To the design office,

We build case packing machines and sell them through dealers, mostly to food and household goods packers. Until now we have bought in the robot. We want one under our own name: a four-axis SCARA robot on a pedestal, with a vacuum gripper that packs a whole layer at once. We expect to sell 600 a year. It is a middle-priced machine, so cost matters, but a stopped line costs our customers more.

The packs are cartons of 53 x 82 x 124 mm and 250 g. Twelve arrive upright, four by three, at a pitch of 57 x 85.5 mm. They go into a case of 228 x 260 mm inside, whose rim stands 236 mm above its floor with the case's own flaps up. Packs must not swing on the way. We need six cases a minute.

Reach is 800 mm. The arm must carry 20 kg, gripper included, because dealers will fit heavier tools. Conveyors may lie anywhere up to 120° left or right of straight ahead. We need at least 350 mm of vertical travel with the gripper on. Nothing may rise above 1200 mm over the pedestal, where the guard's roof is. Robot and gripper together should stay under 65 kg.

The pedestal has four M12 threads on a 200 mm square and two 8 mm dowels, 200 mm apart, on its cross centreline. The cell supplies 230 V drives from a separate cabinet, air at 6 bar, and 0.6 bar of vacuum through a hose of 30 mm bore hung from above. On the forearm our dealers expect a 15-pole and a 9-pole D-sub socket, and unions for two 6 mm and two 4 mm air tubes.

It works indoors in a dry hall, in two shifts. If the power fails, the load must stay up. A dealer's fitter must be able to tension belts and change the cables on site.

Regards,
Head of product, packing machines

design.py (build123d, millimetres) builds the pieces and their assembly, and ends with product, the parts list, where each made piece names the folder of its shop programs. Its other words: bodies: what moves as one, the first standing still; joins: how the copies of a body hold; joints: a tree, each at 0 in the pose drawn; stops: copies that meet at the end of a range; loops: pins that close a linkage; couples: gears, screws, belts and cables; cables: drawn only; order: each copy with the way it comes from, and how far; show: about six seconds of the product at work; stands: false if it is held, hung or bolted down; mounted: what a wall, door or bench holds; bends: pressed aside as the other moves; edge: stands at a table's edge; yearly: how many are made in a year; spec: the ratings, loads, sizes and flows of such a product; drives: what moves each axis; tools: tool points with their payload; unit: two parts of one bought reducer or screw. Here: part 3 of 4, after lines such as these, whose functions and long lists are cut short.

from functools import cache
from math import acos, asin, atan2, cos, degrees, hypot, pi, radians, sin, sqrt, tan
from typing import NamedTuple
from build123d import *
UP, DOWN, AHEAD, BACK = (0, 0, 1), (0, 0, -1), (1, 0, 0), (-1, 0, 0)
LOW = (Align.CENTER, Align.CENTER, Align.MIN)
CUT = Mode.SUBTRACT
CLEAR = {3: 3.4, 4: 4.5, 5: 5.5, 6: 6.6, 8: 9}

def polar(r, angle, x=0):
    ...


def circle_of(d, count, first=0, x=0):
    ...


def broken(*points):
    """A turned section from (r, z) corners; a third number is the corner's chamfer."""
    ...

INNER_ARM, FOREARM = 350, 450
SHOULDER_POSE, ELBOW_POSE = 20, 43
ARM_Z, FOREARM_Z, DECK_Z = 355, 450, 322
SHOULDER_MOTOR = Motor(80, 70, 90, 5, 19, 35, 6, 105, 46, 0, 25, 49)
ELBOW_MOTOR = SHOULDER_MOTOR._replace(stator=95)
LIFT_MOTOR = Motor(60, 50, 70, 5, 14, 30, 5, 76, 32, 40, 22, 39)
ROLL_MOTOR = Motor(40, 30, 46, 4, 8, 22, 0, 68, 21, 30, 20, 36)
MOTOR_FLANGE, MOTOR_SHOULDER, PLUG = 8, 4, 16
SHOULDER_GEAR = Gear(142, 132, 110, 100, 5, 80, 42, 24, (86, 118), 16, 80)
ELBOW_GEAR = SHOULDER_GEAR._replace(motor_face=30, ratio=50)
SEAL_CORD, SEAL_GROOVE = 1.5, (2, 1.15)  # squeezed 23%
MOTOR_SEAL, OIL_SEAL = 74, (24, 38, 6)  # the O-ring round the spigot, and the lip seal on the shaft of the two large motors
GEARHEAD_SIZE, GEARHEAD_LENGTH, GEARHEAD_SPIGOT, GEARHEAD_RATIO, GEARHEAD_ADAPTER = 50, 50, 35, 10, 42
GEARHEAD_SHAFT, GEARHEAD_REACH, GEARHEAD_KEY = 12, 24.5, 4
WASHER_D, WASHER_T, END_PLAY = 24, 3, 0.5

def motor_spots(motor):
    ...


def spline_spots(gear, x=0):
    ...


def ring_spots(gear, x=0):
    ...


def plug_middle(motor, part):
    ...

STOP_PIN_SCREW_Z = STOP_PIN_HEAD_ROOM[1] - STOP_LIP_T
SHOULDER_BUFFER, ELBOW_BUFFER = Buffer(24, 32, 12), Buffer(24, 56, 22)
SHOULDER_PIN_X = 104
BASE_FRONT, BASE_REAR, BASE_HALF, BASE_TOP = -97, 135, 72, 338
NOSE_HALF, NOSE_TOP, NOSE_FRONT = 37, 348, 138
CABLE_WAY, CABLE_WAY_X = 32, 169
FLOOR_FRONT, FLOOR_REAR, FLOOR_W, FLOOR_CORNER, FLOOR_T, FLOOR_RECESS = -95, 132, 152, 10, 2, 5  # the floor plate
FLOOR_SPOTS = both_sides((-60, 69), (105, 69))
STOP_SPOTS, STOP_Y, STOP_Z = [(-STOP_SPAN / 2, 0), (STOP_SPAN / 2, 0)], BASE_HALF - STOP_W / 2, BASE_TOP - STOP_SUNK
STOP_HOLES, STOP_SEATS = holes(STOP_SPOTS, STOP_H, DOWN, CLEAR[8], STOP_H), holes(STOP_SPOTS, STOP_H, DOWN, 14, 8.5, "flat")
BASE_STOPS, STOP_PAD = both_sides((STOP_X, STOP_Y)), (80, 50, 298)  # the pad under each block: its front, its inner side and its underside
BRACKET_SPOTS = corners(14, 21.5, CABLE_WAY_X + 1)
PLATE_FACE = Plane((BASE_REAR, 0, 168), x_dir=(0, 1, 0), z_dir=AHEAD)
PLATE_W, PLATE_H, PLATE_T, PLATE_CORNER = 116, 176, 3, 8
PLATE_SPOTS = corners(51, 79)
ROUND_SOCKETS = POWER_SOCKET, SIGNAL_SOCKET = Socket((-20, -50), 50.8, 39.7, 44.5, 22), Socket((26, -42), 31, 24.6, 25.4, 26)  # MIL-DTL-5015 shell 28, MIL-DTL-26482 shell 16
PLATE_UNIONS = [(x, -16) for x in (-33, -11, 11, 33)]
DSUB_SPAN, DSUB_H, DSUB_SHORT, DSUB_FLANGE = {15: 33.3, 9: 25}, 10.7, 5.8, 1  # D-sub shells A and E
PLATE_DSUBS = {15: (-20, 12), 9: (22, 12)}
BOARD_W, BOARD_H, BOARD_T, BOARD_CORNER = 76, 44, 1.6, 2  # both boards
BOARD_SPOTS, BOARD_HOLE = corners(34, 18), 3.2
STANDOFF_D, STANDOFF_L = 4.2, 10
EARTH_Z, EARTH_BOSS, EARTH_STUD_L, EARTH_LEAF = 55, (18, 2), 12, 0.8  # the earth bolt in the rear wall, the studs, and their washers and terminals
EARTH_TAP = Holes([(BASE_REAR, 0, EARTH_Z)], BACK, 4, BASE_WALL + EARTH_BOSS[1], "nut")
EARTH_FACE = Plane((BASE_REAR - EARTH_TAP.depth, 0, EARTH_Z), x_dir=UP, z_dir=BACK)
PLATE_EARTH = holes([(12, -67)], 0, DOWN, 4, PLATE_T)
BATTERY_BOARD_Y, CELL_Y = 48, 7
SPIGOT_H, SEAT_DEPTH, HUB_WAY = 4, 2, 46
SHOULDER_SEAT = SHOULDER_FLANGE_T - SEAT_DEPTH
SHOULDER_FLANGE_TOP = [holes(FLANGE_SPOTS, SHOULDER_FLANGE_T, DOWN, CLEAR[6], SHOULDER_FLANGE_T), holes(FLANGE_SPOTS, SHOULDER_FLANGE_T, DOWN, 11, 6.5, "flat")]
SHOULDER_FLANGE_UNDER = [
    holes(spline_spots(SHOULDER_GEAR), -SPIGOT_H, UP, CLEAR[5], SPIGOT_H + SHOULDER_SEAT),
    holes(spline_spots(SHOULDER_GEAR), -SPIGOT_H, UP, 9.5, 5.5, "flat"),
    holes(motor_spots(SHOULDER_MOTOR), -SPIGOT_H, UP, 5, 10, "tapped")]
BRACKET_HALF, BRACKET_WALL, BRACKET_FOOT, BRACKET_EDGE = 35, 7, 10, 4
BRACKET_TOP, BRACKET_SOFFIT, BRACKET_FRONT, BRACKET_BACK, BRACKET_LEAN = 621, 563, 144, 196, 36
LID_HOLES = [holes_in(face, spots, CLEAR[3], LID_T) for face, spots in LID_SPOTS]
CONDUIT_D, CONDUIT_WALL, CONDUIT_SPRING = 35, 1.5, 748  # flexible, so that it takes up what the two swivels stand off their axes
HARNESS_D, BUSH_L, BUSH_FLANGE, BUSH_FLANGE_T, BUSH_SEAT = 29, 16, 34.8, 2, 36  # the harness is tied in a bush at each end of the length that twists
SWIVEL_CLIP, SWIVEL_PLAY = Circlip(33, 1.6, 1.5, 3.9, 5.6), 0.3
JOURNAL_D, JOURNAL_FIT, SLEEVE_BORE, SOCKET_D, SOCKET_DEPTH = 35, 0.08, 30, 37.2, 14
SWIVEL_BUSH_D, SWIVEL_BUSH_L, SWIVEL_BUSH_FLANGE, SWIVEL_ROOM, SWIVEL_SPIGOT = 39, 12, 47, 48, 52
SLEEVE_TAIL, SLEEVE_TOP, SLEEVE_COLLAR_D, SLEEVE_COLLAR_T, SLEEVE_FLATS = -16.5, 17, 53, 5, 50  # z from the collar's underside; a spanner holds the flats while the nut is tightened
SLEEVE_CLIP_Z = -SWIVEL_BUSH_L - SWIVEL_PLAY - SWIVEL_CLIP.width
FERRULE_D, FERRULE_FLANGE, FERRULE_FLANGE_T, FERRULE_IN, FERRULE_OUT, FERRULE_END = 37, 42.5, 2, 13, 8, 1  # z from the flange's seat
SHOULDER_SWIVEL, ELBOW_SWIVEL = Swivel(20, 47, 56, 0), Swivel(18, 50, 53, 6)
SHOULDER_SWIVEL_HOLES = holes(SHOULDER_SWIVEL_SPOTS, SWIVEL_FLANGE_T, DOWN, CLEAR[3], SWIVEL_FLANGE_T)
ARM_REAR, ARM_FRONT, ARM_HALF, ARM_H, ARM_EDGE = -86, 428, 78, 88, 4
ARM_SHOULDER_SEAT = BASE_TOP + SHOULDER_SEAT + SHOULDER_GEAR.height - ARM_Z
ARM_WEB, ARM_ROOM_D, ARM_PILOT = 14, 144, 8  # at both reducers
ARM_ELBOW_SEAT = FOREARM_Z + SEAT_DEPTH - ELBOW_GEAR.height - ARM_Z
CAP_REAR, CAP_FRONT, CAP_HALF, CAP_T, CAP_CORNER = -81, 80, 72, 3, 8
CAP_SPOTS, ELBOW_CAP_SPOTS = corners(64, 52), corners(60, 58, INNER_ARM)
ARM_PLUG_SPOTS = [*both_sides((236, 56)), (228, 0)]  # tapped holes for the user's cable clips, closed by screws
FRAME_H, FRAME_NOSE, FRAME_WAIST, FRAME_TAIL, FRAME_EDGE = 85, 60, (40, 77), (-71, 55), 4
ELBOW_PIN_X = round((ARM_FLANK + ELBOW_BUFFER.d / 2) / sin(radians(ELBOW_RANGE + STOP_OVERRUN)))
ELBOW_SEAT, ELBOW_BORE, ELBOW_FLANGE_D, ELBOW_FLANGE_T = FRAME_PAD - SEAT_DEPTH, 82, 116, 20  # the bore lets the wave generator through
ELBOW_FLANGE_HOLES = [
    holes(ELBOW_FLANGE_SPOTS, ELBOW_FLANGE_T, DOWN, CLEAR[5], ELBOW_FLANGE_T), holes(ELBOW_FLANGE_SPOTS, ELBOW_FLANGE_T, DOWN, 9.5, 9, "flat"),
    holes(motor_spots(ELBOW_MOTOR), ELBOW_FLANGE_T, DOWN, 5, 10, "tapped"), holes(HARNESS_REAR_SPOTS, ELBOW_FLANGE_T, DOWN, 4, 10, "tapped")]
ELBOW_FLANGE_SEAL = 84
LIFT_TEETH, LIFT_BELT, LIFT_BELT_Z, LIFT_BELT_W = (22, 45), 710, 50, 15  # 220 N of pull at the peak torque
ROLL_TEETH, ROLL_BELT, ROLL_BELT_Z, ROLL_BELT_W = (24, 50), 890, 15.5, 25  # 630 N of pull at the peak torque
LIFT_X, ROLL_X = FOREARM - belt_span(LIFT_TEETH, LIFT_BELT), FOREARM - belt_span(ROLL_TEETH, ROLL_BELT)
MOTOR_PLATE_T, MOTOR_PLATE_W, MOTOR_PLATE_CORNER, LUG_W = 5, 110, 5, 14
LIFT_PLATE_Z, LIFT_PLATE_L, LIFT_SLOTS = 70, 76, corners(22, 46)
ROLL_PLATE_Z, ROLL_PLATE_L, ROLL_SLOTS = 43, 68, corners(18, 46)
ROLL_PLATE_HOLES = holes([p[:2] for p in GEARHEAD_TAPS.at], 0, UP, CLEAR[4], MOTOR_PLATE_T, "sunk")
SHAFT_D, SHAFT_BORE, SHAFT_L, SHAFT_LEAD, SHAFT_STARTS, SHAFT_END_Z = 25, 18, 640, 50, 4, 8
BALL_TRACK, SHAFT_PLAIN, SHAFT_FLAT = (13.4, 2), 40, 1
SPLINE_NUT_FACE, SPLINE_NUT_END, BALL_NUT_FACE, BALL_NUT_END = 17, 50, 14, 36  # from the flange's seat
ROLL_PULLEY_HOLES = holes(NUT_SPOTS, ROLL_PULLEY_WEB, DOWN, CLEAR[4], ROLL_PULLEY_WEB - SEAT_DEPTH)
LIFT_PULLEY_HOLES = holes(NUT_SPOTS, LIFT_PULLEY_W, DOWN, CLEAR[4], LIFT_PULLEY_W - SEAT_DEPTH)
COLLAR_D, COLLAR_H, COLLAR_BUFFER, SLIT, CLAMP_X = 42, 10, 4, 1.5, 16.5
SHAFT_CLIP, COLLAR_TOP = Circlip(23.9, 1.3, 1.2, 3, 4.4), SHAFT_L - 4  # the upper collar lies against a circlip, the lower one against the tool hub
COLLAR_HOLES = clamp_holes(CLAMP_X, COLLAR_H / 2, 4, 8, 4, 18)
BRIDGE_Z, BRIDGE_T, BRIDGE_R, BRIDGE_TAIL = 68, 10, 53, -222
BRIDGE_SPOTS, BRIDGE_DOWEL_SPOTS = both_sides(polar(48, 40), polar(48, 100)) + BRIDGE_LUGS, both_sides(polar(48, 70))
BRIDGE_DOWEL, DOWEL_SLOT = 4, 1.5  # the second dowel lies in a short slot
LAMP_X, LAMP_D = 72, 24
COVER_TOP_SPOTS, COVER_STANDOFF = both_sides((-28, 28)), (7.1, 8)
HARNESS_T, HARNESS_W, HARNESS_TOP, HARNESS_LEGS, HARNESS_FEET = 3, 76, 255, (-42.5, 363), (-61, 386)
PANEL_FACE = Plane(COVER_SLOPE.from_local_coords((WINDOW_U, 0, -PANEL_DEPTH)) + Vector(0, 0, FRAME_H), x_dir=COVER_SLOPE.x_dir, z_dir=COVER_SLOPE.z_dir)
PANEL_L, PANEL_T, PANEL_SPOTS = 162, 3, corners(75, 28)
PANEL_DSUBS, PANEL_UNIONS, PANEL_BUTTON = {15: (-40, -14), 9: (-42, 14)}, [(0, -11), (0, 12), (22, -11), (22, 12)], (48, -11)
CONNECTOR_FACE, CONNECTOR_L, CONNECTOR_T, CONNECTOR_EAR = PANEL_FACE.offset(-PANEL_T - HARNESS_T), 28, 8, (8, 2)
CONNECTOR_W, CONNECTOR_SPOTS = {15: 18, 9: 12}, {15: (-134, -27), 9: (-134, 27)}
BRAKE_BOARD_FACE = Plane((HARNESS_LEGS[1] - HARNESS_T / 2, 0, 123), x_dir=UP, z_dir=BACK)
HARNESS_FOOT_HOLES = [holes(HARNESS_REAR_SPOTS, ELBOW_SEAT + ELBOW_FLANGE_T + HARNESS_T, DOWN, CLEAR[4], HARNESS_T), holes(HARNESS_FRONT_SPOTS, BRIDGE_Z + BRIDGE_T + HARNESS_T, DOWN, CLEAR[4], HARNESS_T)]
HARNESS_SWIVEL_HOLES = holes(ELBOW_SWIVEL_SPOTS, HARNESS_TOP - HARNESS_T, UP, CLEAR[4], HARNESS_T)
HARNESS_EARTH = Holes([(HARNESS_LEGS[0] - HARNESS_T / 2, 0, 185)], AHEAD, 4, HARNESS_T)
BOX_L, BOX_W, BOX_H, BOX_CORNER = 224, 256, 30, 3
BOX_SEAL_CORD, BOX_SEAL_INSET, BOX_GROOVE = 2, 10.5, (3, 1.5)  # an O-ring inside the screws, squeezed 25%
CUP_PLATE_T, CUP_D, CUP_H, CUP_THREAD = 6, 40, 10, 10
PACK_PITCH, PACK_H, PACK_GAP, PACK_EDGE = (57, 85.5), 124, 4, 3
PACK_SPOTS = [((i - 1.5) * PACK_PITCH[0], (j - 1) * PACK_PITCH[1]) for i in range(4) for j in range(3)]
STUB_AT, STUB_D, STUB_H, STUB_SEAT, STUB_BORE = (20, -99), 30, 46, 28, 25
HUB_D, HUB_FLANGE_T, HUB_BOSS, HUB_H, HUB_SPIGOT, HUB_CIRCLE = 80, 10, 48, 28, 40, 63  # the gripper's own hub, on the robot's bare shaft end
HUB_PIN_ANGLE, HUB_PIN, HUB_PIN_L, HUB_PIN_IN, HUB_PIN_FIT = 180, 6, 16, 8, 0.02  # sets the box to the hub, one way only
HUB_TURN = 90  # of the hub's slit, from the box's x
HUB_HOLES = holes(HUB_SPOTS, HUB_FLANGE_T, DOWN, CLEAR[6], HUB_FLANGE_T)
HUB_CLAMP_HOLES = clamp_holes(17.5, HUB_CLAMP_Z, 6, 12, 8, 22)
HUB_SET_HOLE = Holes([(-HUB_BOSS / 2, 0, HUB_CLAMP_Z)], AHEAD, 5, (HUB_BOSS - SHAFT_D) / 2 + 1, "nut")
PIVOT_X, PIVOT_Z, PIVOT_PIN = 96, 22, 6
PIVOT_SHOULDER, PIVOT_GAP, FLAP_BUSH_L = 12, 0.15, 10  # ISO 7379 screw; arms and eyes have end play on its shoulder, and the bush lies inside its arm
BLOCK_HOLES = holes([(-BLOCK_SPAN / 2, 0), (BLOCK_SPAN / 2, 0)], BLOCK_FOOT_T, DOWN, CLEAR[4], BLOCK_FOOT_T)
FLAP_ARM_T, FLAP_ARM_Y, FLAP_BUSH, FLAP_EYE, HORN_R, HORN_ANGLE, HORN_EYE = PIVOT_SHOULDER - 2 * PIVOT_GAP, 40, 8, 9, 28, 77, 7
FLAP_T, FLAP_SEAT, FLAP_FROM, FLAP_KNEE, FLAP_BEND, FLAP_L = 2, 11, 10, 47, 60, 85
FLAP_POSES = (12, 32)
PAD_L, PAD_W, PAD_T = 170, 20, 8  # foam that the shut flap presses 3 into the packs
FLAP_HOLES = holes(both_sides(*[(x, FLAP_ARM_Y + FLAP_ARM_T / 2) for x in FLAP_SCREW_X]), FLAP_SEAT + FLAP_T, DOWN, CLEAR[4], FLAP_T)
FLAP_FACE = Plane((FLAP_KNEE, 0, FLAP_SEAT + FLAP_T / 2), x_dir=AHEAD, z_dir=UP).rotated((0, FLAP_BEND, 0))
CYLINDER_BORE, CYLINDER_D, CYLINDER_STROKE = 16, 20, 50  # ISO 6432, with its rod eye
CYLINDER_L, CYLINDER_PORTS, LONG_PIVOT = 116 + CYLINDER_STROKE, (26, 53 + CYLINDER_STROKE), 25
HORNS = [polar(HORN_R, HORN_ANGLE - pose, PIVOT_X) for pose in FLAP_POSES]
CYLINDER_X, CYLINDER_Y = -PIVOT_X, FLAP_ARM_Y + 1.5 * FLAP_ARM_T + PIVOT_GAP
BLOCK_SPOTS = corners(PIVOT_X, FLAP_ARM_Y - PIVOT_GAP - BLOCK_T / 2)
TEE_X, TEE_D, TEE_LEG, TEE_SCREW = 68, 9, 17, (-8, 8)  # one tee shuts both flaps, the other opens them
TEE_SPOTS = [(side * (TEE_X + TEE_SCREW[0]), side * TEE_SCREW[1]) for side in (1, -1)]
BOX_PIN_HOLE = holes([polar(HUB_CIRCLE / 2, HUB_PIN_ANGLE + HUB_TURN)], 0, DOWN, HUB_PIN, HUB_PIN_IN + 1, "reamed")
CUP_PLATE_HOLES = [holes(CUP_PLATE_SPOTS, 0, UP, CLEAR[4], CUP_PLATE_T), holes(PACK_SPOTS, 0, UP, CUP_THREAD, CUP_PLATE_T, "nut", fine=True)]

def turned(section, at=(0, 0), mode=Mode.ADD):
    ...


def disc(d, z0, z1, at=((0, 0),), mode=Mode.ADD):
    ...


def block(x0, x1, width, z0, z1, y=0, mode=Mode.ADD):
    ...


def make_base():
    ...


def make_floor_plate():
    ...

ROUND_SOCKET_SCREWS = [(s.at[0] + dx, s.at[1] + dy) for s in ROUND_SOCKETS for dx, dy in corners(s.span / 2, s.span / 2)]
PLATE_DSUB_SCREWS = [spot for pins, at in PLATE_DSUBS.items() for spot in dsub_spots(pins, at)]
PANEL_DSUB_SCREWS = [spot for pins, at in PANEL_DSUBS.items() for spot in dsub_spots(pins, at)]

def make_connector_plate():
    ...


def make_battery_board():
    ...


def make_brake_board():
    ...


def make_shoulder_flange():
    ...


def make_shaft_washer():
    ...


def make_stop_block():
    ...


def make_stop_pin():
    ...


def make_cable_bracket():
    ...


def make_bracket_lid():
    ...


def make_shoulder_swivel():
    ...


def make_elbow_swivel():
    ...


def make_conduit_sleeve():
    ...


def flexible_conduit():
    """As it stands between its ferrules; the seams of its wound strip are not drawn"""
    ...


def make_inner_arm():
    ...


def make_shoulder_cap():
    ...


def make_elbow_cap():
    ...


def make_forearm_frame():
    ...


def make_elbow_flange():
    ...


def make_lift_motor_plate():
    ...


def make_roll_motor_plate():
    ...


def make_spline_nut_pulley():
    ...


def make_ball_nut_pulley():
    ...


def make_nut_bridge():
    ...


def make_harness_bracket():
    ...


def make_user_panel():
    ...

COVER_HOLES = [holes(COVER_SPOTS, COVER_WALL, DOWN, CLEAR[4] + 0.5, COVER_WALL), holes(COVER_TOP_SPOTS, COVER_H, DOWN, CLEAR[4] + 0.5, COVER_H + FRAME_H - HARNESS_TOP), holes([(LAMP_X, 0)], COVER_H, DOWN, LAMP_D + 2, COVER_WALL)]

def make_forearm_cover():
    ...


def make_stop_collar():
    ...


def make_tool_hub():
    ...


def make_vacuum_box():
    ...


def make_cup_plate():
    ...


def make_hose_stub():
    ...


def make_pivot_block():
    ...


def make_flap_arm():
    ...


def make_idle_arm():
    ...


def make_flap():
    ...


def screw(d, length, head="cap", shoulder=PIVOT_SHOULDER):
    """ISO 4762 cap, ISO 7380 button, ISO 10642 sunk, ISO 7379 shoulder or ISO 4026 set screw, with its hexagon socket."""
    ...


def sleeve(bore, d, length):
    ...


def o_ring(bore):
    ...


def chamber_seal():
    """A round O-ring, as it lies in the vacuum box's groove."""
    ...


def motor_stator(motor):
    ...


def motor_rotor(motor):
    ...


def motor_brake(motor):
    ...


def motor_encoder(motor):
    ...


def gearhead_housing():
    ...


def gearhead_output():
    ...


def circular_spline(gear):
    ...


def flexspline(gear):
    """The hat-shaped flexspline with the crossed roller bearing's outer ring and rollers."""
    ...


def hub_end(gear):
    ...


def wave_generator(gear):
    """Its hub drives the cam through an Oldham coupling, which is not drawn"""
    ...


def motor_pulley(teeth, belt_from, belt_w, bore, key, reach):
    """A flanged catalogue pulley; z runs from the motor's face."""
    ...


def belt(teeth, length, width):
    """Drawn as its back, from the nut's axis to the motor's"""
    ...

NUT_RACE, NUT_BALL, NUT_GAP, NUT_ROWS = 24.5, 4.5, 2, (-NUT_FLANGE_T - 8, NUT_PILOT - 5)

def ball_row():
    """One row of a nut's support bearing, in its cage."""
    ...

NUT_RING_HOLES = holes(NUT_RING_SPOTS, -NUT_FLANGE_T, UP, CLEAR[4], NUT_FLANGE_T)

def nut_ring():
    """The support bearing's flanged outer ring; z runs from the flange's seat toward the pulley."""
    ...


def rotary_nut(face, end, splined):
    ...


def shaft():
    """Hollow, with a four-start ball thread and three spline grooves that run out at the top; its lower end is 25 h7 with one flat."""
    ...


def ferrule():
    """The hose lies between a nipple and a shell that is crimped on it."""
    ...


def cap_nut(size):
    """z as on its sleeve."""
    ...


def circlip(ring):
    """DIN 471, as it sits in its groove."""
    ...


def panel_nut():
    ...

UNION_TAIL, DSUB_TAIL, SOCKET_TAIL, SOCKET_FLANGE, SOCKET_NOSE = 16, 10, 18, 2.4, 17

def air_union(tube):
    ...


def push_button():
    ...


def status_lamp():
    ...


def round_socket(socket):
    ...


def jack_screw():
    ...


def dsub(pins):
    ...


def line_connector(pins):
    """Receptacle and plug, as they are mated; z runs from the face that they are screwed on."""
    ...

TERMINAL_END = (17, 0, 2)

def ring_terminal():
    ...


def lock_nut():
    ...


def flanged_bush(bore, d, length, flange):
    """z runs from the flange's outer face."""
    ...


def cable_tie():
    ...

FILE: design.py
@cache
def suction_cup():
    with BuildPart() as part:
        turned([(2, 7), (CUP_THREAD / 2, 7), (CUP_THREAD / 2, 0), (8, 0), (8, -4), (CUP_D / 2, 1 - CUP_H), (CUP_D / 2, -CUP_H), (CUP_D / 2 - 3, -CUP_H), (7, -6.5), (2, -6.5)])
    return part.part


@cache
def pack_layer():
    """Twelve packs as they are picked, belly to belly; they are drawn as one piece"""
    with BuildPart() as pack:
        Box(PACK_PITCH[0] - PACK_GAP, PACK_PITCH[1] - PACK_GAP, PACK_H, align=(Align.CENTER, Align.CENTER, Align.MAX))
        fillet(pack.edges(), PACK_EDGE)
    with BuildPart() as layer:
        with Locations(*PACK_SPOTS):
            add(pack.part)
        block(-1.5 * PACK_PITCH[0], 1.5 * PACK_PITCH[0], 2 * PACK_PITCH[1], -0.75 * PACK_H, -0.25 * PACK_H)
    return layer.part


@cache
def flap_pad():
    with BuildPart() as part:
        block(FLAP_L - PAD_W, FLAP_L, PAD_L, -FLAP_T / 2 - PAD_T, -FLAP_T / 2)
    return part.part


def eye(z, toward):
    """A cylinder's eye, on the axis; the rod's includes its two spacer rings"""
    with Locations(Pos(0, 0, z) * Rot(90, 0, 0)):
        Cylinder(7, FLAP_ARM_T)
    block(-5, 5, FLAP_ARM_T, *sorted((z, z + toward)))
    with Locations(Pos(0, 0, z) * Rot(90, 0, 0)):
        Cylinder(PIVOT_PIN / 2, FLAP_ARM_T, mode=CUT)


PISTON_Z, PISTON_T, PORT_REACH = 34, 8, 17


@cache
def cylinder_barrel():
    head, nose = 60 + CYLINDER_STROKE, 77 + CYLINDER_STROKE
    with BuildPart() as part:
        turned(broken((0, 19), (CYLINDER_D / 2, 19, 1), (CYLINDER_D / 2, head, 1), (8, head), (8, nose), (0, nose)))
        eye(0, 20)
        with Locations(*[Pos(0, 0, z) * Rot(0, -90, 0) for z in CYLINDER_PORTS]):
            Cylinder(4.5, PORT_REACH, align=LOW)
        disc(CYLINDER_BORE, PISTON_Z, PISTON_Z + PISTON_T + CYLINDER_STROKE, mode=CUT)
        disc(6.06, PISTON_Z, nose, mode=CUT)
    return part.part


@cache
def cylinder_rod():
    with BuildPart() as part:
        disc(CYLINDER_BORE - 0.06, PISTON_Z, PISTON_Z + PISTON_T)
        disc(6, PISTON_Z, CYLINDER_L - 10)
        eye(CYLINDER_L, -30)
    return part.part


@cache
def air_tee():
    """Its stem points to -x, and a web between stem and branch takes the screw."""
    mouths = [Plane((0, 0, TEE_D / 2), z_dir=toward).location for toward in (BACK, (0, 1, 0), (0, -1, 0))]
    with BuildPart() as part:
        block(-TEE_D / 2, TEE_D / 2, TEE_D, 0, TEE_D)
        block(1.5 * TEE_SCREW[0], 0, 1.5 * TEE_SCREW[1], 0, TEE_D, 0.75 * TEE_SCREW[1])
        with Locations(*mouths):
            Cylinder(TEE_D / 2 - 0.2, TEE_LEG, align=LOW)
            Cylinder(2, TEE_LEG, align=LOW, mode=CUT)
        disc(CLEAR[3], 0, TEE_D, [TEE_SCREW], CUT)
    return part.part


# ================================================================ where everything stands
FLIP = Rot(180, 0, 0)
ARM = Rot(0, 0, 180 + SHOULDER_POSE) * Pos(0, 0, ARM_Z)
FORE = ARM * Pos(INNER_ARM, 0, FOREARM_Z - ARM_Z) * Rot(0, 0, ELBOW_POSE)
NOSE = FORE * Pos(FOREARM, 0, 0)
TOOL = Pos(NOSE.position.X, NOSE.position.Y, DECK_Z)
HUB = TOOL * Rot(0, 0, HUB_TURN)
SHAFT = HUB * Pos(0, 0, SHAFT_END_Z)
WORLD = Location()
PLATE, PANEL = PLATE_FACE.location, FORE * PANEL_FACE.location
SHOULDER_FLANGE, ELBOW_FLANGE = Pos(0, 0, BASE_TOP), FORE * Pos(0, 0, ELBOW_SEAT)
SHOULDER_UNIT, ELBOW_UNIT = SHOULDER_FLANGE * Pos(0, 0, SHOULDER_SEAT), FORE * Pos(0, 0, SEAT_DEPTH) * FLIP
ELBOW_RING = ELBOW_UNIT * Rot(0, 0, ELBOW_POSE)
SHOULDER_RING = SHOULDER_UNIT * Rot(0, 0, SHOULDER_POSE)
SHOULDER_DRIVE, ELBOW_DRIVE = SHOULDER_UNIT * Pos(0, 0, -SHOULDER_GEAR.motor_face), ELBOW_UNIT * Pos(0, 0, -ELBOW_GEAR.motor_face)
LIFT_PLATE, ROLL_PLATE = FORE * Pos(LIFT_X, 0, LIFT_PLATE_Z), FORE * Pos(ROLL_X, 0, ROLL_PLATE_Z)
LIFT_DRIVE = LIFT_PLATE * Pos(0, 0, MOTOR_PLATE_T) * Rot(0, 0, 90) * FLIP
GEARHEAD = ROLL_PLATE * Pos(0, 0, MOTOR_PLATE_T) * Rot(0, 0, -90) * FLIP
ROLL_DRIVE = GEARHEAD * Pos(0, 0, -GEARHEAD_LENGTH)
BRIDGE = NOSE * Pos(0, 0, BRIDGE_Z)
BALL_RING = BRIDGE * Pos(0, 0, BRIDGE_T) * FLIP
SPLINE_NUT = HUB * Pos(0, 0, FOREARM_Z - DECK_Z)
ROLL_PULLEY, LIFT_PULLEY = SPLINE_NUT * Pos(0, 0, SPLINE_NUT_FACE - SEAT_DEPTH), BALL_RING * Pos(0, 0, BALL_NUT_FACE - SEAT_DEPTH)
COVER = FORE * Pos(0, 0, FRAME_H)
SWIVELS = [Pos(0, 0, BRACKET_TOP), FORE * Pos(0, 0, HARNESS_TOP)]
SWIVEL_BUSHES = [at * Pos(0, 0, size.collar()) * FLIP for at, size in zip(SWIVELS, (SHOULDER_SWIVEL, ELBOW_SWIVEL))]
CONDUIT = ARM * Pos(0, 0, CONDUIT_SPRING - ARM_Z)
SLEEVES = [ARM * Pos(0, 0, BRACKET_TOP + SHOULDER_SWIVEL.collar() - ARM_Z), ARM * Pos(INNER_ARM, 0, FOREARM_Z + HARNESS_TOP + ELBOW_SWIVEL.collar() - ARM_Z)]
STOPS = [Pos(x, y, STOP_Z) for x, y in BASE_STOPS]
BUFFERS = [ARM * Pos(SHOULDER_PIN_X, 0, -SHOULDER_BUFFER.h), FORE * Pos(ELBOW_PIN_X, 0, -ELBOW_BUFFER.h)]
WASHERS = [SHOULDER_UNIT * Pos(0, 0, hub_end(SHOULDER_GEAR)), ELBOW_UNIT * Pos(0, 0, hub_end(ELBOW_GEAR)), LIFT_DRIVE * Pos(0, 0, LIFT_MOTOR.reach + END_PLAY), GEARHEAD * Pos(0, 0, GEARHEAD_REACH + END_PLAY)]
BATTERY_BOARD = PLATE * Pos(0, BATTERY_BOARD_Y, 0) * FLIP
BRAKE_BOARD = FORE * BRAKE_BOARD_FACE.offset(-HARNESS_T).location
COLLARS = [HUB * Pos(0, 0, HUB_H), SHAFT * Pos(0, 0, COLLAR_TOP) * FLIP]
SIDES = [TOOL, TOOL * Rot(0, 0, 180)]
FLAPS = [side * Pos(PIVOT_X, 0, PIVOT_Z) * Rot(0, pose, 0) for side, pose in zip(SIDES, FLAP_POSES)]
FLAP_ARMS = [[flap * Pos(0, y, 0) * Rot(90, 0, 0) for y in (FLAP_ARM_Y + FLAP_ARM_T, -FLAP_ARM_Y)] for flap in FLAPS]
CYLINDERS = [side * Pos(CYLINDER_X, CYLINDER_Y, PIVOT_Z) * Rot(0, degrees(atan2(x - CYLINDER_X, z)), 0) for side, (x, z) in zip(SIDES, HORNS)]
RODS_OUT = [round(hypot(x - CYLINDER_X, z) - CYLINDER_L, 3) for x, z in HORNS]
BLOCKS, TEES = [TOOL * Pos(x, y, 0) for x, y in BLOCK_SPOTS], [side * Pos(TEE_X, 0, 0) for side in SIDES]
CONNECTORS = {pins: FORE * CONNECTOR_FACE.location * Pos(x - CONNECTOR_EAR[0], y, 0) * FLIP for pins, (x, y) in CONNECTOR_SPOTS.items()}
CUP_PLATE = TOOL * Pos(0, 0, -BOX_H - CUP_PLATE_T)
OUTWARD = Rot(-90, 0, 0)
BASE_EARTH, CONNECTOR_EARTH = EARTH_FACE.location, PLATE * Pos(*PLATE_EARTH.at[0][:2], -PLATE_T) * FLIP
FOREARM_EARTH = FORE * Plane(HARNESS_EARTH.at[0], x_dir=(0, 1, 0), z_dir=AHEAD).offset(HARNESS_T).location
BASE_BUSH, ELBOW_BUSH = Pos(CABLE_WAY_X, 0, NOSE_TOP), SWIVELS[1] * Pos(0, 0, BUSH_FLANGE_T) * FLIP


def on(frame, spots, z=0, turn=WORLD):
    return [frame * Pos(x, y, z) * turn for x, y in spots]


def heads(frame, pattern, lift=0):
    return [frame * at for at in pattern.places(lift)]


def earth_point(face, angles):
    """A toothed washer, a terminal at each angle, and their nut."""
    return {"Earth washer": [face], "Earth terminal": [face * Pos(0, 0, (k + 1) * EARTH_LEAF) * Rot(0, 0, angle) for k, angle in enumerate(angles)], "Earth nut": [face * Pos(0, 0, (len(angles) + 1) * EARTH_LEAF)]}


def pivot_screws(x):
    return [side * Pos(x, FLAP_ARM_Y - PIVOT_GAP, PIVOT_Z) * OUTWARD for side in SIDES]


BASE_EARTHS = earth_point(BASE_EARTH, [75, 25, -25, -75]), earth_point(CONNECTOR_EARTH, [0])

# Each piece's copies, by the body that carries them
PLACES = {
    "base": {
        "Base": [WORLD],
        "Floor plate": on(WORLD, [(0, 0)], FLOOR_RECESS - FLOOR_T),
        "Floor screw": on(WORLD, FLOOR_SPOTS, FLOOR_RECESS - FLOOR_T, FLIP),
        "Shoulder flange": [SHOULDER_FLANGE],
        "Shoulder flange screw": heads(SHOULDER_FLANGE, SHOULDER_FLANGE_TOP[1], -SHOULDER_FLANGE_TOP[1].depth),
        "Shoulder circular spline": [SHOULDER_UNIT],
        "Shoulder spline O-ring": on(SHOULDER_UNIT, [(0, 0)], SEAL_GROOVE[1] / 2),
        "Shoulder spline screw": heads(SHOULDER_FLANGE, SHOULDER_FLANGE_UNDER[1], -SHOULDER_FLANGE_UNDER[1].depth),
        "Motor O-ring": on(SHOULDER_DRIVE, [(0, 0)], SEAL_GROOVE[1] / 2),
        "Shoulder motor": [SHOULDER_DRIVE],
        "Shoulder encoder": [SHOULDER_DRIVE],
        "Shoulder motor oil seal": on(SHOULDER_DRIVE, [(0, 0)], 3 - OIL_SEAL[2]),
        "Motor screw": on(SHOULDER_DRIVE, motor_spots(SHOULDER_MOTOR), -MOTOR_FLANGE, FLIP),
        "Stop block": STOPS,
        "Stop screw": [at for stop in STOPS for at in heads(stop, STOP_SEATS, -STOP_SEATS.depth)],
        "Cable bracket": [WORLD],
        "Bracket screw": on(WORLD, BRACKET_SPOTS, NOSE_TOP + BRACKET_FOOT),
        "Bracket lid": [WORLD],
        "Lid screw": [at for pattern in LID_HOLES for at in pattern.places()],
        "Shoulder swivel": SWIVELS[:1],
        "Shoulder swivel screw": heads(SWIVELS[0], SHOULDER_SWIVEL_HOLES),
        "Swivel bush": SWIVEL_BUSHES[:1],
        "Connector plate": [PLATE],
        "Plate screw": on(PLATE, PLATE_SPOTS),
        "Power socket": on(PLATE, [POWER_SOCKET.at]),
        "Signal socket": on(PLATE, [SIGNAL_SOCKET.at]),
        "User socket 15": on(PLATE, [PLATE_DSUBS[15]]),
        "User socket 9": on(PLATE, [PLATE_DSUBS[9]]),
        "Socket screw": on(PLATE, ROUND_SOCKET_SCREWS, SOCKET_FLANGE),
        "Jack screw": on(PLATE, PLATE_DSUB_SCREWS, DSUB_FLANGE),
        "Air union 6": on(PLATE, PLATE_UNIONS[:2]),
        "Air union 4": on(PLATE, PLATE_UNIONS[2:]),
        "Panel nut": on(PLATE, PLATE_UNIONS, -PLATE_T, FLIP),
        "Earth bolt": EARTH_TAP.places(),
        "Earth stud": [CONNECTOR_EARTH * Pos(0, 0, -PLATE_T)],
        **{name: BASE_EARTHS[0][name] + BASE_EARTHS[1][name] for name in BASE_EARTHS[0]},
        "Cable bush": [BASE_BUSH],
        "Cable tie": [BASE_BUSH * Pos(0, 0, BRACKET_FOOT)],
        "Standoff": on(BATTERY_BOARD, BOARD_SPOTS),
        "Battery board": on(BATTERY_BOARD, [(0, 0)], STANDOFF_L),
        "Board screw": on(BATTERY_BOARD, BOARD_SPOTS, STANDOFF_L + BOARD_T)},
    "shoulder rotor": {
        "Shoulder rotor": [SHOULDER_DRIVE],
        "Shoulder wave generator": [SHOULDER_UNIT],
        "Shaft washer": WASHERS[:1],
        "Shaft end screw, thread lock": on(WASHERS[0], [(0, 0)], WASHER_T)},
    "inner arm": {
        "Inner arm": [ARM],
        "Shoulder flexspline": [SHOULDER_RING],
        "Shoulder ring O-ring": on(SHOULDER_RING, [(0, 0)], SHOULDER_GEAR.height - SEAL_GROOVE[1] / 2),
        "Shoulder ring screw": on(ARM, ring_spots(SHOULDER_GEAR), ARM_SHOULDER_SEAT + ARM_WEB),
        "Shoulder cap": on(ARM, [(0, 0)], ARM_H),
        "Cap screw": on(ARM, CAP_SPOTS, ARM_H + CAP_T) + on(ARM, ELBOW_CAP_SPOTS, -CAP_T, FLIP),
        "Blanking screw": on(ARM, ARM_PLUG_SPOTS, ARM_H),
        "Elbow cap": on(ARM, [(INNER_ARM, 0)], -CAP_T),
        "Elbow flexspline": [ELBOW_RING],
        "Elbow ring O-ring": on(ELBOW_RING, [(0, 0)], ELBOW_GEAR.height - SEAL_GROOVE[1] / 2),
        "Elbow ring screw": on(ARM, ring_spots(ELBOW_GEAR, INNER_ARM), ARM_ELBOW_SEAT - ARM_WEB, FLIP),
        "Stop pin": BUFFERS[:1],
        "Shoulder buffer": BUFFERS[:1],
        "Stop pin screw": on(BUFFERS[0], [(0, 0)], STOP_PIN_SCREW_Z, FLIP)},
    "conduit": {
        "Conduit": [CONDUIT],
        "Shoulder sleeve": SLEEVES[:1],
        "Elbow sleeve": SLEEVES[1:],
        "Swivel circlip": [at * Pos(0, 0, SLEEVE_CLIP_Z) for at in SLEEVES],
        "Conduit ferrule": [at * Pos(0, 0, SLEEVE_TOP) for at in SLEEVES],
        "Shoulder cap nut": SLEEVES[:1],
        "Elbow cap nut": SLEEVES[1:]},
    "elbow rotor": {
        "Elbow rotor": [ELBOW_DRIVE],
        "Elbow wave generator": [ELBOW_UNIT],
        "Shaft washer": WASHERS[1:2],
        "Shaft end screw, thread lock": on(WASHERS[1], [(0, 0)], WASHER_T)},
    "forearm": {
        "Forearm frame": [FORE],
        "Elbow circular spline": [ELBOW_UNIT],
        "Elbow spline O-ring": on(ELBOW_UNIT, [(0, 0)], SEAL_GROOVE[1] / 2),
        "Elbow spline screw": on(FORE, spline_spots(ELBOW_GEAR), ELBOW_SEAT),
        "Elbow flange": [ELBOW_FLANGE],
        "Elbow flange screw": heads(ELBOW_FLANGE, ELBOW_FLANGE_HOLES[1], -ELBOW_FLANGE_HOLES[1].depth),
        "Elbow flange O-ring": on(ELBOW_FLANGE, [(0, 0)], SEAL_GROOVE[1] / 2),
        "Motor O-ring": on(ELBOW_DRIVE, [(0, 0)], SEAL_GROOVE[1] / 2),
        "Elbow motor": [ELBOW_DRIVE],
        "Elbow encoder": [ELBOW_DRIVE],
        "Elbow motor oil seal": on(ELBOW_DRIVE, [(0, 0)], 3 - OIL_SEAL[2]),
        "Motor screw": on(ELBOW_DRIVE, motor_spots(ELBOW_MOTOR), -MOTOR_FLANGE, FLIP),
        "Stop pin": BUFFERS[1:],
        "Elbow buffer": BUFFERS[1:],
        "Stop pin screw": on(BUFFERS[1], [(0, 0)], STOP_PIN_SCREW_Z, FLIP),
        "Lift motor plate": [LIFT_PLATE],
        "Lift motor": [LIFT_DRIVE],
        "Lift brake": [LIFT_DRIVE],
        "Lift encoder": [LIFT_DRIVE],
        "Lift motor screw": on(LIFT_DRIVE, motor_spots(LIFT_MOTOR), -MOTOR_FLANGE, FLIP),
        "Lift belt": on(NOSE, [(0, 0)], LIFT_BELT_Z),
        "Roll motor plate": [ROLL_PLATE],
        "Roll gearhead": [GEARHEAD],
        "Roll motor": [ROLL_DRIVE],
        "Roll brake": [ROLL_DRIVE],
        "Roll encoder": [ROLL_DRIVE],
        "Gearhead screw": heads(ROLL_PLATE, ROLL_PLATE_HOLES, -0.04),
        "Roll belt": on(NOSE, [(0, 0)], ROLL_BELT_Z),
        "Tension washer": on(ROLL_PLATE, ROLL_SLOTS, MOTOR_PLATE_T) + on(LIFT_PLATE, LIFT_SLOTS, MOTOR_PLATE_T),
        "Tension screw": on(ROLL_PLATE, ROLL_SLOTS, MOTOR_PLATE_T + 0.8) + on(LIFT_PLATE, LIFT_SLOTS, MOTOR_PLATE_T + 0.8),
        "Spline nut ring": [NOSE],
        "Ball nut ring": [BALL_RING],
        "Nut ring screw": heads(NOSE, NUT_RING_HOLES) + heads(BALL_RING, NUT_RING_HOLES),
        "Nut bridge": [BRIDGE],
        "Bridge dowel": on(BRIDGE, BRIDGE_DOWEL_SPOTS, -8),
        "Bridge screw": on(BRIDGE, BRIDGE_SPOTS, BRIDGE_T),
        "Harness bracket": [FORE],
        "Harness screw, thread lock": [at for pattern in HARNESS_FOOT_HOLES for at in heads(FORE, pattern)],
        "Elbow swivel": SWIVELS[1:],
        "Elbow swivel screw, thread lock": heads(FORE, HARNESS_SWIVEL_HOLES),
        "Swivel bush": SWIVEL_BUSHES[1:],
        "User panel": [PANEL],
        "Panel screw": on(PANEL, PANEL_SPOTS),
        "User socket 15": on(PANEL, [PANEL_DSUBS[15]]),
        "User socket 9": on(PANEL, [PANEL_DSUBS[9]]),
        "Jack screw": on(PANEL, PANEL_DSUB_SCREWS, DSUB_FLANGE),
        "Air union 6": on(PANEL, PANEL_UNIONS[:2]),
        "Air union 4": on(PANEL, PANEL_UNIONS[2:]),
        "User connector 15": [CONNECTORS[15]],
        "User connector 9": [CONNECTORS[9]],
        "Connector screw": [at * Pos(CONNECTOR_EAR[0], 0, CONNECTOR_EAR[1]) for at in CONNECTORS.values()],
        "Brake release button": on(PANEL, [PANEL_BUTTON]),
        "Status lamp": on(FORE, [(LAMP_X, 0)], HARNESS_TOP),
        "Panel nut": on(PANEL, [*PANEL_UNIONS, PANEL_BUTTON], -PANEL_T, FLIP) + on(FORE, [(LAMP_X, 0)], HARNESS_TOP - HARNESS_T, FLIP),
        "Cover standoff": on(FORE, COVER_TOP_SPOTS, HARNESS_TOP, FLIP),
        "Cable bush": [ELBOW_BUSH],
        "Cable tie": [ELBOW_BUSH * Pos(0, 0, BUSH_FLANGE_T + HARNESS_T)],
        **earth_point(FOREARM_EARTH, [90]),
        "Earth stud": [FOREARM_EARTH * Pos(0, 0, -HARNESS_T)],
        "Standoff": on(BRAKE_BOARD, BOARD_SPOTS),
        "Brake board": on(BRAKE_BOARD, [(0, 0)], STANDOFF_L),
        "Board screw": on(BRAKE_BOARD, BOARD_SPOTS, STANDOFF_L + BOARD_T),
        "Forearm cover": [COVER],
        "Cover screw": heads(COVER, COVER_HOLES[0]) + heads(COVER, COVER_HOLES[1])},
    "lift rotor": {
        "Lift rotor": [LIFT_DRIVE],
        "Lift motor pulley": [LIFT_DRIVE],
        "Shaft washer": WASHERS[2:3],
        "Shaft end screw, thread lock": on(WASHERS[2], [(0, 0)], WASHER_T)},
    "ball nut": {
        "Ball nut": [BALL_RING],
        "Nut bearing row": [BALL_RING * Pos(0, 0, z) for z in NUT_ROWS],
        "Ball nut pulley": [LIFT_PULLEY],
        "Ball nut pulley screw": heads(LIFT_PULLEY, LIFT_PULLEY_HOLES)},
    "roll rotor": {
        "Roll rotor": [ROLL_DRIVE]},
    "gearhead output": {
        "Roll gearhead output": [GEARHEAD],
        "Roll motor pulley": [GEARHEAD],
        "Shaft washer": WASHERS[3:],
        "Shaft end screw, thread lock": on(WASHERS[3], [(0, 0)], WASHER_T)},
    "spline nut": {
        "Spline nut": [SPLINE_NUT],
        "Nut bearing row": [SPLINE_NUT * Pos(0, 0, z) for z in NUT_ROWS],
        "Spline nut pulley": [ROLL_PULLEY],
        "Spline nut pulley screw": heads(ROLL_PULLEY, ROLL_PULLEY_HOLES)},
    "shaft": {
        "Shaft": [SHAFT],
        "Shaft top bush": on(SHAFT, [(0, 0)], SHAFT_L + BUSH_FLANGE_T, FLIP),
        "Shaft circlip": on(SHAFT, [(0, 0)], COLLAR_TOP),
        "Stop collar": COLLARS,
        "Collar buffer": [collar * Pos(0, 0, COLLAR_H) for collar in COLLARS],
        "Collar screw": [at for collar in COLLARS for at in heads(collar, COLLAR_HOLES[1])],
        "Tool hub": [HUB],
        "Hub clamp screw": heads(HUB, HUB_CLAMP_HOLES[1]),
        "Hub set screw": heads(HUB, HUB_SET_HOLE, -(HUB_BOSS - SHAFT_D) / 2 - SHAFT_FLAT + 12),
        "Hub screw": heads(HUB, HUB_HOLES),
        "Vacuum box": [TOOL],
        "Hub pin": heads(TOOL, BOX_PIN_HOLE, -HUB_PIN_IN),
        "Hose stub": on(TOOL, [STUB_AT]),
        "Chamber O-ring": on(TOOL, [(0, 0)], BOX_GROOVE[1] / 2 - BOX_H),
        "Cup plate": [CUP_PLATE],
        "Cup plate screw": heads(CUP_PLATE, CUP_PLATE_HOLES[0]),
        "Suction cup": on(CUP_PLATE, PACK_SPOTS),
        "Pack layer": on(CUP_PLATE, [(0, 0)], -CUP_H),
        "Pivot block": BLOCKS,
        "Block screw": [at for pivot in BLOCKS for at in heads(pivot, BLOCK_HOLES)],
        "Air tee": TEES,
        "Tee screw": on(TOOL, TEE_SPOTS, TEE_D),
        "Pivot screw, thread lock": pivot_screws(PIVOT_X),
        "Long pivot screw, thread lock": pivot_screws(CYLINDER_X)}}
for k, hand in enumerate(("right", "left")):
    PLACES[f"{hand} flap"] = {
        "Flap": FLAPS[k : k + 1],
        "Flap pad": [FLAPS[k] * FLAP_FACE.location],
        "Flap arm": FLAP_ARMS[k][:1],
        "Idle arm": FLAP_ARMS[k][1:],
        "Flap bush": [arm * Pos(0, 0, (FLAP_ARM_T - FLAP_BUSH_L) / 2) for arm in FLAP_ARMS[k]],
        "Flap screw, thread lock": heads(FLAPS[k], FLAP_HOLES),
        "Pivot screw, thread lock": [SIDES[k] * Pos(HORNS[k][0], FLAP_ARM_Y + FLAP_ARM_T, PIVOT_Z + HORNS[k][1]) * OUTWARD]}
    PLACES[f"{hand} cylinder"] = {"Flap cylinder": CYLINDERS[k : k + 1]}
    PLACES[f"{hand} rod"] = {"Flap cylinder rod": [CYLINDERS[k] * Pos(0, 0, RODS_OUT[k])]}

LIFT_PULLEY_SIZES = (LIFT_TEETH[0], LIFT_PLATE_Z + MOTOR_PLATE_T - LIFT_BELT_Z - LIFT_BELT_W, LIFT_BELT_W, LIFT_MOTOR.shaft, LIFT_MOTOR.key, LIFT_MOTOR.reach)
ROLL_PULLEY_SIZES = (ROLL_TEETH[0], ROLL_PLATE_Z + MOTOR_PLATE_T - ROLL_BELT_Z - ROLL_BELT_W, ROLL_BELT_W, GEARHEAD_SHAFT, GEARHEAD_KEY, GEARHEAD_REACH)


def placed(name, shape):
    return [at * shape for pieces in PLACES.values() for at in pieces.get(name, ())]


if __name__ == "__main__":
    assembly = Compound(children=[
        *placed("Base", make_base()),  # Base
        *placed("Floor plate", make_floor_plate()),  # Floor plate
        *placed("Floor screw", screw(4, 10, "button")),  # Floor screw
        *placed("Shoulder flange", make_shoulder_flange()),  # Shoulder flange
        *placed("Shoulder flange screw", screw(6, 20)),  # Shoulder flange screw
        *placed("Shoulder circular spline", circular_spline(SHOULDER_GEAR)),  # Shoulder circular spline
        *placed("Shoulder spline O-ring", o_ring(SHOULDER_GEAR.seals[0])),  # Shoulder spline O-ring
        *placed("Shoulder spline screw", screw(5, 20)),  # Shoulder spline screw
        *placed("Motor O-ring", o_ring(MOTOR_SEAL)),  # Motor O-ring
        *placed("Shoulder motor", motor_stator(SHOULDER_MOTOR)),  # Shoulder motor
        *placed("Shoulder encoder", motor_encoder(SHOULDER_MOTOR)),  # Shoulder encoder
        *placed("Shoulder motor oil seal", sleeve(*OIL_SEAL)),  # Shoulder motor oil seal
        *placed("Motor screw", screw(5, 16)),  # Motor screw
        *placed("Stop block", make_stop_block()),  # Stop block
        *placed("Stop screw", screw(8, 35)),  # Stop screw
        *placed("Cable bracket", make_cable_bracket()),  # Cable bracket
        *placed("Bracket screw", screw(5, 20)),  # Bracket screw
        *placed("Bracket lid", make_bracket_lid()),  # Bracket lid
        *placed("Lid screw", screw(3, 8, "button")),  # Lid screw
        *placed("Shoulder swivel", make_shoulder_swivel()),  # Shoulder swivel
        *placed("Shoulder swivel screw", screw(3, 10)),  # Shoulder swivel screw
        *placed("Swivel bush", flanged_bush(JOURNAL_D, SWIVEL_BUSH_D + 0.04, SWIVEL_BUSH_L, SWIVEL_BUSH_FLANGE)),  # Swivel bush
        *placed("Connector plate", make_connector_plate()),  # Connector plate
        *placed("Plate screw", screw(4, 10, "button")),  # Plate screw
        *placed("Power socket", round_socket(POWER_SOCKET)),  # Power socket
        *placed("Signal socket", round_socket(SIGNAL_SOCKET)),  # Signal socket
        *placed("User socket 15", dsub(15)),  # User socket 15
        *placed("User socket 9", dsub(9)),  # User socket 9
        *placed("Socket screw", screw(3, 6)),  # Socket screw
        *placed("Jack screw", jack_screw()),  # Jack screw
        *placed("Air union 6", air_union(6)),  # Air union 6
        *placed("Air union 4", air_union(4)),  # Air union 4
        *placed("Panel nut", panel_nut()),  # Panel nut
        *placed("Earth bolt", screw(4, 25)),  # Earth bolt
        *placed("Earth stud", sleeve(0, 4, EARTH_STUD_L)),  # Earth stud
        *placed("Earth washer", sleeve(4.3, 8, EARTH_LEAF)),  # Earth washer
        *placed("Earth terminal", ring_terminal()),  # Earth terminal
        *placed("Earth nut", lock_nut()),  # Earth nut
        *placed("Cable bush", flanged_bush(HARNESS_D, CABLE_WAY + 0.3, BUSH_L, BUSH_FLANGE)),  # Cable bush
        *placed("Cable tie", cable_tie()),  # Cable tie
        *placed("Standoff", sleeve(3, STANDOFF_D, STANDOFF_L)),  # Standoff
        *placed("Battery board", make_battery_board()),  # Battery board
        *placed("Board screw", screw(3, 6)),  # Board screw
        *placed("Shoulder rotor", motor_rotor(SHOULDER_MOTOR)),  # Shoulder rotor
        *placed("Shoulder wave generator", wave_generator(SHOULDER_GEAR)),  # Shoulder wave generator
        *placed("Shaft washer", make_shaft_washer()),  # Shaft washer
        *placed("Shaft end screw, thread lock", screw(5, 14)),  # Shaft end screw, thread lock
        *placed("Inner arm", make_inner_arm()),  # Inner arm
        *placed("Shoulder flexspline", flexspline(SHOULDER_GEAR)),  # Shoulder flexspline
        *placed("Shoulder ring O-ring", o_ring(SHOULDER_GEAR.seals[1])),  # Shoulder ring O-ring
        *placed("Shoulder ring screw", screw(5, 25)),  # Shoulder ring screw
        *placed("Shoulder cap", make_shoulder_cap()),  # Shoulder cap
        *placed("Cap screw", screw(4, 10, "button")),  # Cap screw
        *placed("Blanking screw", screw(4, 6, "button")),  # Blanking screw
        *placed("Elbow cap", make_elbow_cap()),  # Elbow cap
        *placed("Elbow flexspline", flexspline(ELBOW_GEAR)),  # Elbow flexspline
        *placed("Elbow ring O-ring", o_ring(ELBOW_GEAR.seals[1])),  # Elbow ring O-ring
        *placed("Elbow ring screw", screw(5, 25)),  # Elbow ring screw
        *placed("Stop pin", make_stop_pin()),  # Stop pin
        *placed("Stop pin screw", screw(8, 55)),  # Stop pin screw
        *placed("Shoulder buffer", sleeve(*SHOULDER_BUFFER)),  # Shoulder buffer
        *placed("Elbow buffer", sleeve(*ELBOW_BUFFER)),  # Elbow buffer
        *placed("Conduit", flexible_conduit()),  # Conduit
        *placed("Shoulder sleeve", make_conduit_sleeve()),  # Shoulder sleeve
        *placed("Elbow sleeve", make_conduit_sleeve()),  # Elbow sleeve
        *placed("Swivel circlip", circlip(SWIVEL_CLIP)),  # Swivel circlip
        *placed("Conduit ferrule", ferrule()),  # Conduit ferrule
        *placed("Shoulder cap nut", cap_nut(SHOULDER_SWIVEL)),  # Shoulder cap nut
        *placed("Elbow cap nut", cap_nut(ELBOW_SWIVEL)),  # Elbow cap nut
        *placed("Elbow rotor", motor_rotor(ELBOW_MOTOR)),  # Elbow rotor
        *placed("Elbow wave generator", wave_generator(ELBOW_GEAR)),  # Elbow wave generator
        *placed("Forearm frame", make_forearm_frame()),  # Forearm frame
        *placed("Elbow circular spline", circular_spline(ELBOW_GEAR)),  # Elbow circular spline
        *placed("Elbow spline O-ring", o_ring(ELBOW_GEAR.seals[0])),  # Elbow spline O-ring
        *placed("Elbow spline screw", screw(5, 20)),  # Elbow spline screw
        *placed("Elbow flange", make_elbow_flange()),  # Elbow flange
        *placed("Elbow flange screw", screw(5, 20)),  # Elbow flange screw
        *placed("Elbow flange O-ring", o_ring(ELBOW_FLANGE_SEAL)),  # Elbow flange O-ring
        *placed("Elbow motor", motor_stator(ELBOW_MOTOR)),  # Elbow motor
        *placed("Elbow encoder", motor_encoder(ELBOW_MOTOR)),  # Elbow encoder
        *placed("Elbow motor oil seal", sleeve(*OIL_SEAL)),  # Elbow motor oil seal
        *placed("Lift motor plate", make_lift_motor_plate()),  # Lift motor plate
        *placed("Lift motor", motor_stator(LIFT_MOTOR)),  # Lift motor
        *placed("Lift brake", motor_brake(LIFT_MOTOR)),  # Lift brake
        *placed("Lift encoder", motor_encoder(LIFT_MOTOR)),  # Lift encoder
        *placed("Lift motor screw", screw(5, 14)),  # Lift motor screw
        *placed("Lift belt", belt(LIFT_TEETH, LIFT_BELT, LIFT_BELT_W)),  # Lift belt
        *placed("Roll motor plate", make_roll_motor_plate()),  # Roll motor plate
        *placed("Roll gearhead", gearhead_housing()),  # Roll gearhead
        *placed("Roll motor", motor_stator(ROLL_MOTOR)),  # Roll motor
        *placed("Roll brake", motor_brake(ROLL_MOTOR)),  # Roll brake
        *placed("Roll encoder", motor_encoder(ROLL_MOTOR)),  # Roll encoder
        *placed("Gearhead screw", screw(4, 12, "sunk")),  # Gearhead screw
        *placed("Roll belt", belt(ROLL_TEETH, ROLL_BELT, ROLL_BELT_W)),  # Roll belt
        *placed("Tension washer", sleeve(4.3, 9, 0.8)),  # Tension washer
        *placed("Tension screw", screw(4, 16)),  # Tension screw
        *placed("Spline nut ring", nut_ring()),  # Spline nut ring
        *placed("Ball nut ring", nut_ring()),  # Ball nut ring
        *placed("Nut ring screw", screw(4, 16)),  # Nut ring screw
        *placed("Nut bridge", make_nut_bridge()),  # Nut bridge
        *placed("Bridge dowel", sleeve(0, BRIDGE_DOWEL, 16)),  # Bridge dowel
        *placed("Bridge screw", screw(4, 20)),  # Bridge screw
        *placed("Harness bracket", make_harness_bracket()),  # Harness bracket
        *placed("Harness screw, thread lock", screw(4, 10)),  # Harness screw, thread lock
        *placed("Elbow swivel", make_elbow_swivel()),  # Elbow swivel
        *placed("Elbow swivel screw, thread lock", screw(4, 10)),  # Elbow swivel screw, thread lock
        *placed("User panel", make_user_panel()),  # User panel
        *placed("Panel screw", screw(3, 8, "button")),  # Panel screw
        *placed("User connector 15", line_connector(15)),  # User connector 15
        *placed("User connector 9", line_connector(9)),  # User connector 9
        *placed("Connector screw", screw(3, 6)),  # Connector screw
        *placed("Brake release button", push_button()),  # Brake release button
        *placed("Status lamp", status_lamp()),  # Status lamp
        *placed("Brake board", make_brake_board()),  # Brake board
        *placed("Cover standoff", sleeve(4, *COVER_STANDOFF)),  # Cover standoff
        *placed("Forearm cover", make_forearm_cover()),  # Forearm cover
        *placed("Cover screw", screw(4, 10, "button")),  # Cover screw
        *placed("Lift rotor", motor_rotor(LIFT_MOTOR)),  # Lift rotor
        *placed("Lift motor pulley", motor_pulley(*LIFT_PULLEY_SIZES)),  # Lift motor pulley
        *placed("Ball nut", rotary_nut(BALL_NUT_FACE, BALL_NUT_END, False)),  # Ball nut
        *placed("Nut bearing row", ball_row()),  # Nut bearing row
        *placed("Ball nut pulley", make_ball_nut_pulley()),  # Ball nut pulley
        *placed("Ball nut pulley screw", screw(4, 25)),  # Ball nut pulley screw
        *placed("Roll rotor", motor_rotor(ROLL_MOTOR)),  # Roll rotor
        *placed("Roll gearhead output", gearhead_output()),  # Roll gearhead output
        *placed("Roll motor pulley", motor_pulley(*ROLL_PULLEY_SIZES)),  # Roll motor pulley
        *placed("Spline nut", rotary_nut(SPLINE_NUT_FACE, SPLINE_NUT_END, True)),  # Spline nut
        *placed("Spline nut pulley", make_spline_nut_pulley()),  # Spline nut pulley
        *placed("Spline nut pulley screw", screw(4, 20)),  # Spline nut pulley screw
        *placed("Shaft", shaft()),  # Shaft
        *placed("Shaft top bush", flanged_bush(15, SHAFT_BORE + 0.04, 10, 22)),  # Shaft top bush
        *placed("Shaft circlip", circlip(SHAFT_CLIP)),  # Shaft circlip
        *placed("Stop collar", make_stop_collar()),  # Stop collar
        *placed("Collar buffer", sleeve(SHAFT_D + 1, COLLAR_D - 2, COLLAR_BUFFER)),  # Collar buffer
        *placed("Collar screw", screw(4, 12)),  # Collar screw
        *placed("Tool hub", make_tool_hub()),  # Tool hub
        *placed("Hub clamp screw", screw(6, 20)),  # Hub clamp screw
        *placed("Hub set screw", screw(5, 12, "set")),  # Hub set screw
        *placed("Hub screw", screw(6, 18)),  # Hub screw
        *placed("Vacuum box", make_vacuum_box()),  # Vacuum box
        *placed("Hub pin", sleeve(0, HUB_PIN, HUB_PIN_L)),  # Hub pin
        *placed("Hose stub", make_hose_stub()),  # Hose stub
        *placed("Chamber O-ring", chamber_seal()),  # Chamber O-ring
        *placed("Cup plate", make_cup_plate()),  # Cup plate
        *placed("Cup plate screw", screw(4, 12, "button")),  # Cup plate screw
        *placed("Suction cup", suction_cup()),  # Suction cup
        *placed("Pack layer", pack_layer()),  # Pack layer
        *placed("Pivot block", make_pivot_block()),  # Pivot block
        *placed("Block screw", screw(4, 12)),  # Block screw
        *placed("Air tee", air_tee()),  # Air tee
        *placed("Tee screw", screw(3, 14)),  # Tee screw
        *placed("Pivot screw, thread lock", screw(5, 9.5, "shoulder")),  # Pivot screw, thread lock
        *placed("Long pivot screw, thread lock", screw(5, 9.5, "shoulder", LONG_PIVOT)),  # Long pivot screw, thread lock
        *placed("Flap", make_flap()),  # Flap
        *placed("Flap pad", flap_pad()),  # Flap pad
        *placed("Flap arm", make_flap_arm()),  # Flap arm
        *placed("Idle arm", make_idle_arm()),  # Idle arm
        *placed("Flap bush", sleeve(PIVOT_PIN, FLAP_BUSH + 0.03, FLAP_BUSH_L)),  # Flap bush
        *placed("Flap screw, thread lock", screw(4, 8, "button")),  # Flap screw, thread lock
        *placed("Flap cylinder", cylinder_barrel()),  # Flap cylinder
        *placed("Flap cylinder rod", cylinder_rod()),  # Flap cylinder rod
    ])


# ================================================================ cables
def rounded(body, frame, points, radius):
    """A cable's run through corners, each rounded."""
    points, run = [Vector(p) for p in points], []
    ways = [(b - a).normalized() for a, b in zip(points, points[1:])]
    run.append((points[0], ways[0]))
    for corner, before, after in zip(points[1:], ways, ways[1:]):
        half = radians(before.get_angle(after)) / 2
        middle = corner + (after - before).normalized() * radius * (1 / cos(half) - 1)
        run += [(corner - before * radius * tan(half), before), (middle, (before + after).normalized()), (corner + after * radius * tan(half), after)]
    run.append((points[-1], ways[-1]))
    return [[body, point(frame, p), way(frame, d)] for k, (p, d) in enumerate(run) if k == 0 or (p - run[k - 1][0]).length > 0.5]


def point(frame, p=(0, 0, 0)):
    return [round(v, 3) for v in (frame * Pos(Vector(p))).position]


def way(frame, d=UP):
    return [round(v, 5) for v in (frame * Pos(Vector(d))).position - frame.position]


def within(frame, inner, p):
    return (frame.inverse() * inner * Pos(Vector(p))).position


RISER_X, HARNESS_BEND = 84, 30
HARNESS_CORNERS = [(RISER_X, 0, 262), (RISER_X, 0, 304), (CABLE_WAY_X, 0, 304), (CABLE_WAY_X, 0, 508), (61, 0, 586), (0, 0, 586), (0, 0, CONDUIT_SPRING - 20)]
LANE_Y, LANE_END = 53, 215
LOOP_X, LOOP_Z, LOOP_LANE = (96, 58), (45, 180), 6.5  # a slack loop in the base lets the connector plate come out for the cell and the plugs
# The lines are rated for 360 degrees of torsion a metre, and get 284 over the 1.08 m between their ties; they are greased, and tied with the arm straight
# They make one full turn of lay over the arch, so that all are equally long there and the twist runs through it; they lie in the order of their sides in the forearm
STRANDS = sorted(circle_of(22.6, 10, 10) + circle_of(8.8, 4, 45), key=lambda spot: within(FORE, ARM * Pos(INNER_ARM, 0, 0) * Rot(0, 180, 0), within(ARM, WORLD, spot) - (0, 0, -ARM_Z)).Y)
# The conduit's earth lead is crimped in its elbow ferrule; it lies in an outer gap of the bundle, and twists with it over the whole length
STRANDS.append(polar(13, 100))


def harness_cable(strand, d, finish, start, route=None):
    """From the base, up the bracket and over the conduit into the forearm; without a route it ends in the elbow's ferrule."""
    (a, b), bend = STRANDS[strand], 3.1 * d
    trunk = [[body, [x + a * dz, y + b, z - a * dx], [dx, dy, dz]] for body, (x, y, z), (dx, dy, dz) in rounded("base", WORLD, HARNESS_CORNERS, HARNESS_BEND)]
    u, v, _ = within(ARM, WORLD, (a, b, 0))

    def over_arch(share):
        lay = Vector(u, v).rotate(Axis.Z, 360 * share**2 * (3 - 2 * share))
        x, z = polar(lay.X - INNER_ARM / 2, -180 * share, INNER_ARM / 2)
        return Vector(x, lay.Y, z)

    arch = [["conduit", point(CONDUIT, over_arch(k / 18)), way(CONDUIT, (over_arch(k / 18 + 0.001) - over_arch(k / 18 - 0.001)).normalized())] for k in range(19)]
    (down, up), (low, high), lane = LOOP_X, LOOP_Z, (strand - 6.5) * LOOP_LANE
    feed = start if finish == EARTH else [start, (down, *start[1:]), (down, lane, low)]
    feed = [*feed, (up, lane, feed[-1][2]), (up, lane, high), (RISER_X + a, b, 238), trunk[0][1]]
    through = rounded("base", WORLD, feed, bend)[:-1] + trunk + arch
    if route:
        x, y, _ = within(FORE, CONDUIT, (INNER_ARM - u, v, 0))
        through += rounded("forearm", FORE, [(x, y, HARNESS_TOP + 5), (x, y, route[0]), *route[1:]], bend)
    else:
        out = (SLEEVE_BORE - 1) / 2 / hypot(u, v)
        through[-1][1] = point(SLEEVES[1], (-out * u, out * v, SLEEVE_TOP + FERRULE_OUT))
    return {"d": d, "finish": finish, "through": through}


def cable(body, frame, d, finish, points):
    return {"d": d, "finish": finish, "through": rounded(body, frame, points, 3.1 * d)}


def plug_face(drive, motor, part, toward, frame=FORE):
    return within(frame, drive, plug_middle(motor, part)) + Vector(toward) * PLUG / 2


def behind_plate(spot, tail, dx=0, dy=0):
    return point(PLATE, (spot[0] + dx, spot[1] + dy, -tail))


def to_elbow(part):
    end = plug_face(ELBOW_DRIVE, ELBOW_MOTOR, part, UP)
    return [222, (end.X, end.Y, 195), end]


def to_plug(drive, motor, part):
    end = plug_face(drive, motor, part, BACK)
    return [end.Z, (48, end.Y, end.Z), end] if part == "encoder" else [222, (60, end.Y, 192), (60, end.Y, end.Z), end]


def to_panel(spot, tail, side, level):
    """The lane beside the lift motor, and the way from there up into the panel."""
    end, under = (within(FORE, PANEL, (*spot, -tail - more)) for more in (0, 30))
    return [(LANE_END, LANE_Y * side, level), under, end]


def to_union(k, side, level):
    return [level + 22, (55, LANE_Y * side, level), *to_panel(PANEL_UNIONS[k], UNION_TAIL, side, level)]


def connector_ends(pins, toward):
    """Where a lead leaves a connector, and a point further on."""
    return [within(FORE, CONNECTORS[pins], (toward * (CONNECTOR_L / 2 + more), 0, CONNECTOR_T / 2)) for more in (0, 14)]


def to_connector(pins):
    return [222, *connector_ends(pins, -1)[::-1]]


def wire_end(terminal, body):
    """Where a wire leaves a ring terminal, and a point further on."""
    return [tuple(within(FORE if body == "forearm" else WORLD, terminal, Vector(TERMINAL_END) + (more, 0, 0))) for more in (0, 12)]


def to_shoulder(pin, end):
    return [pin, (LOOP_X[0], *pin[1:]), (LOOP_X[0], pin[1], LOOP_Z[0]), (end.X, end.Y, LOOP_Z[0]), end]


def board_plug(x, y, frame=FORE, board=BRAKE_BOARD):
    return within(frame, board, (x, y, STANDOFF_L + BOARD_T + 8))
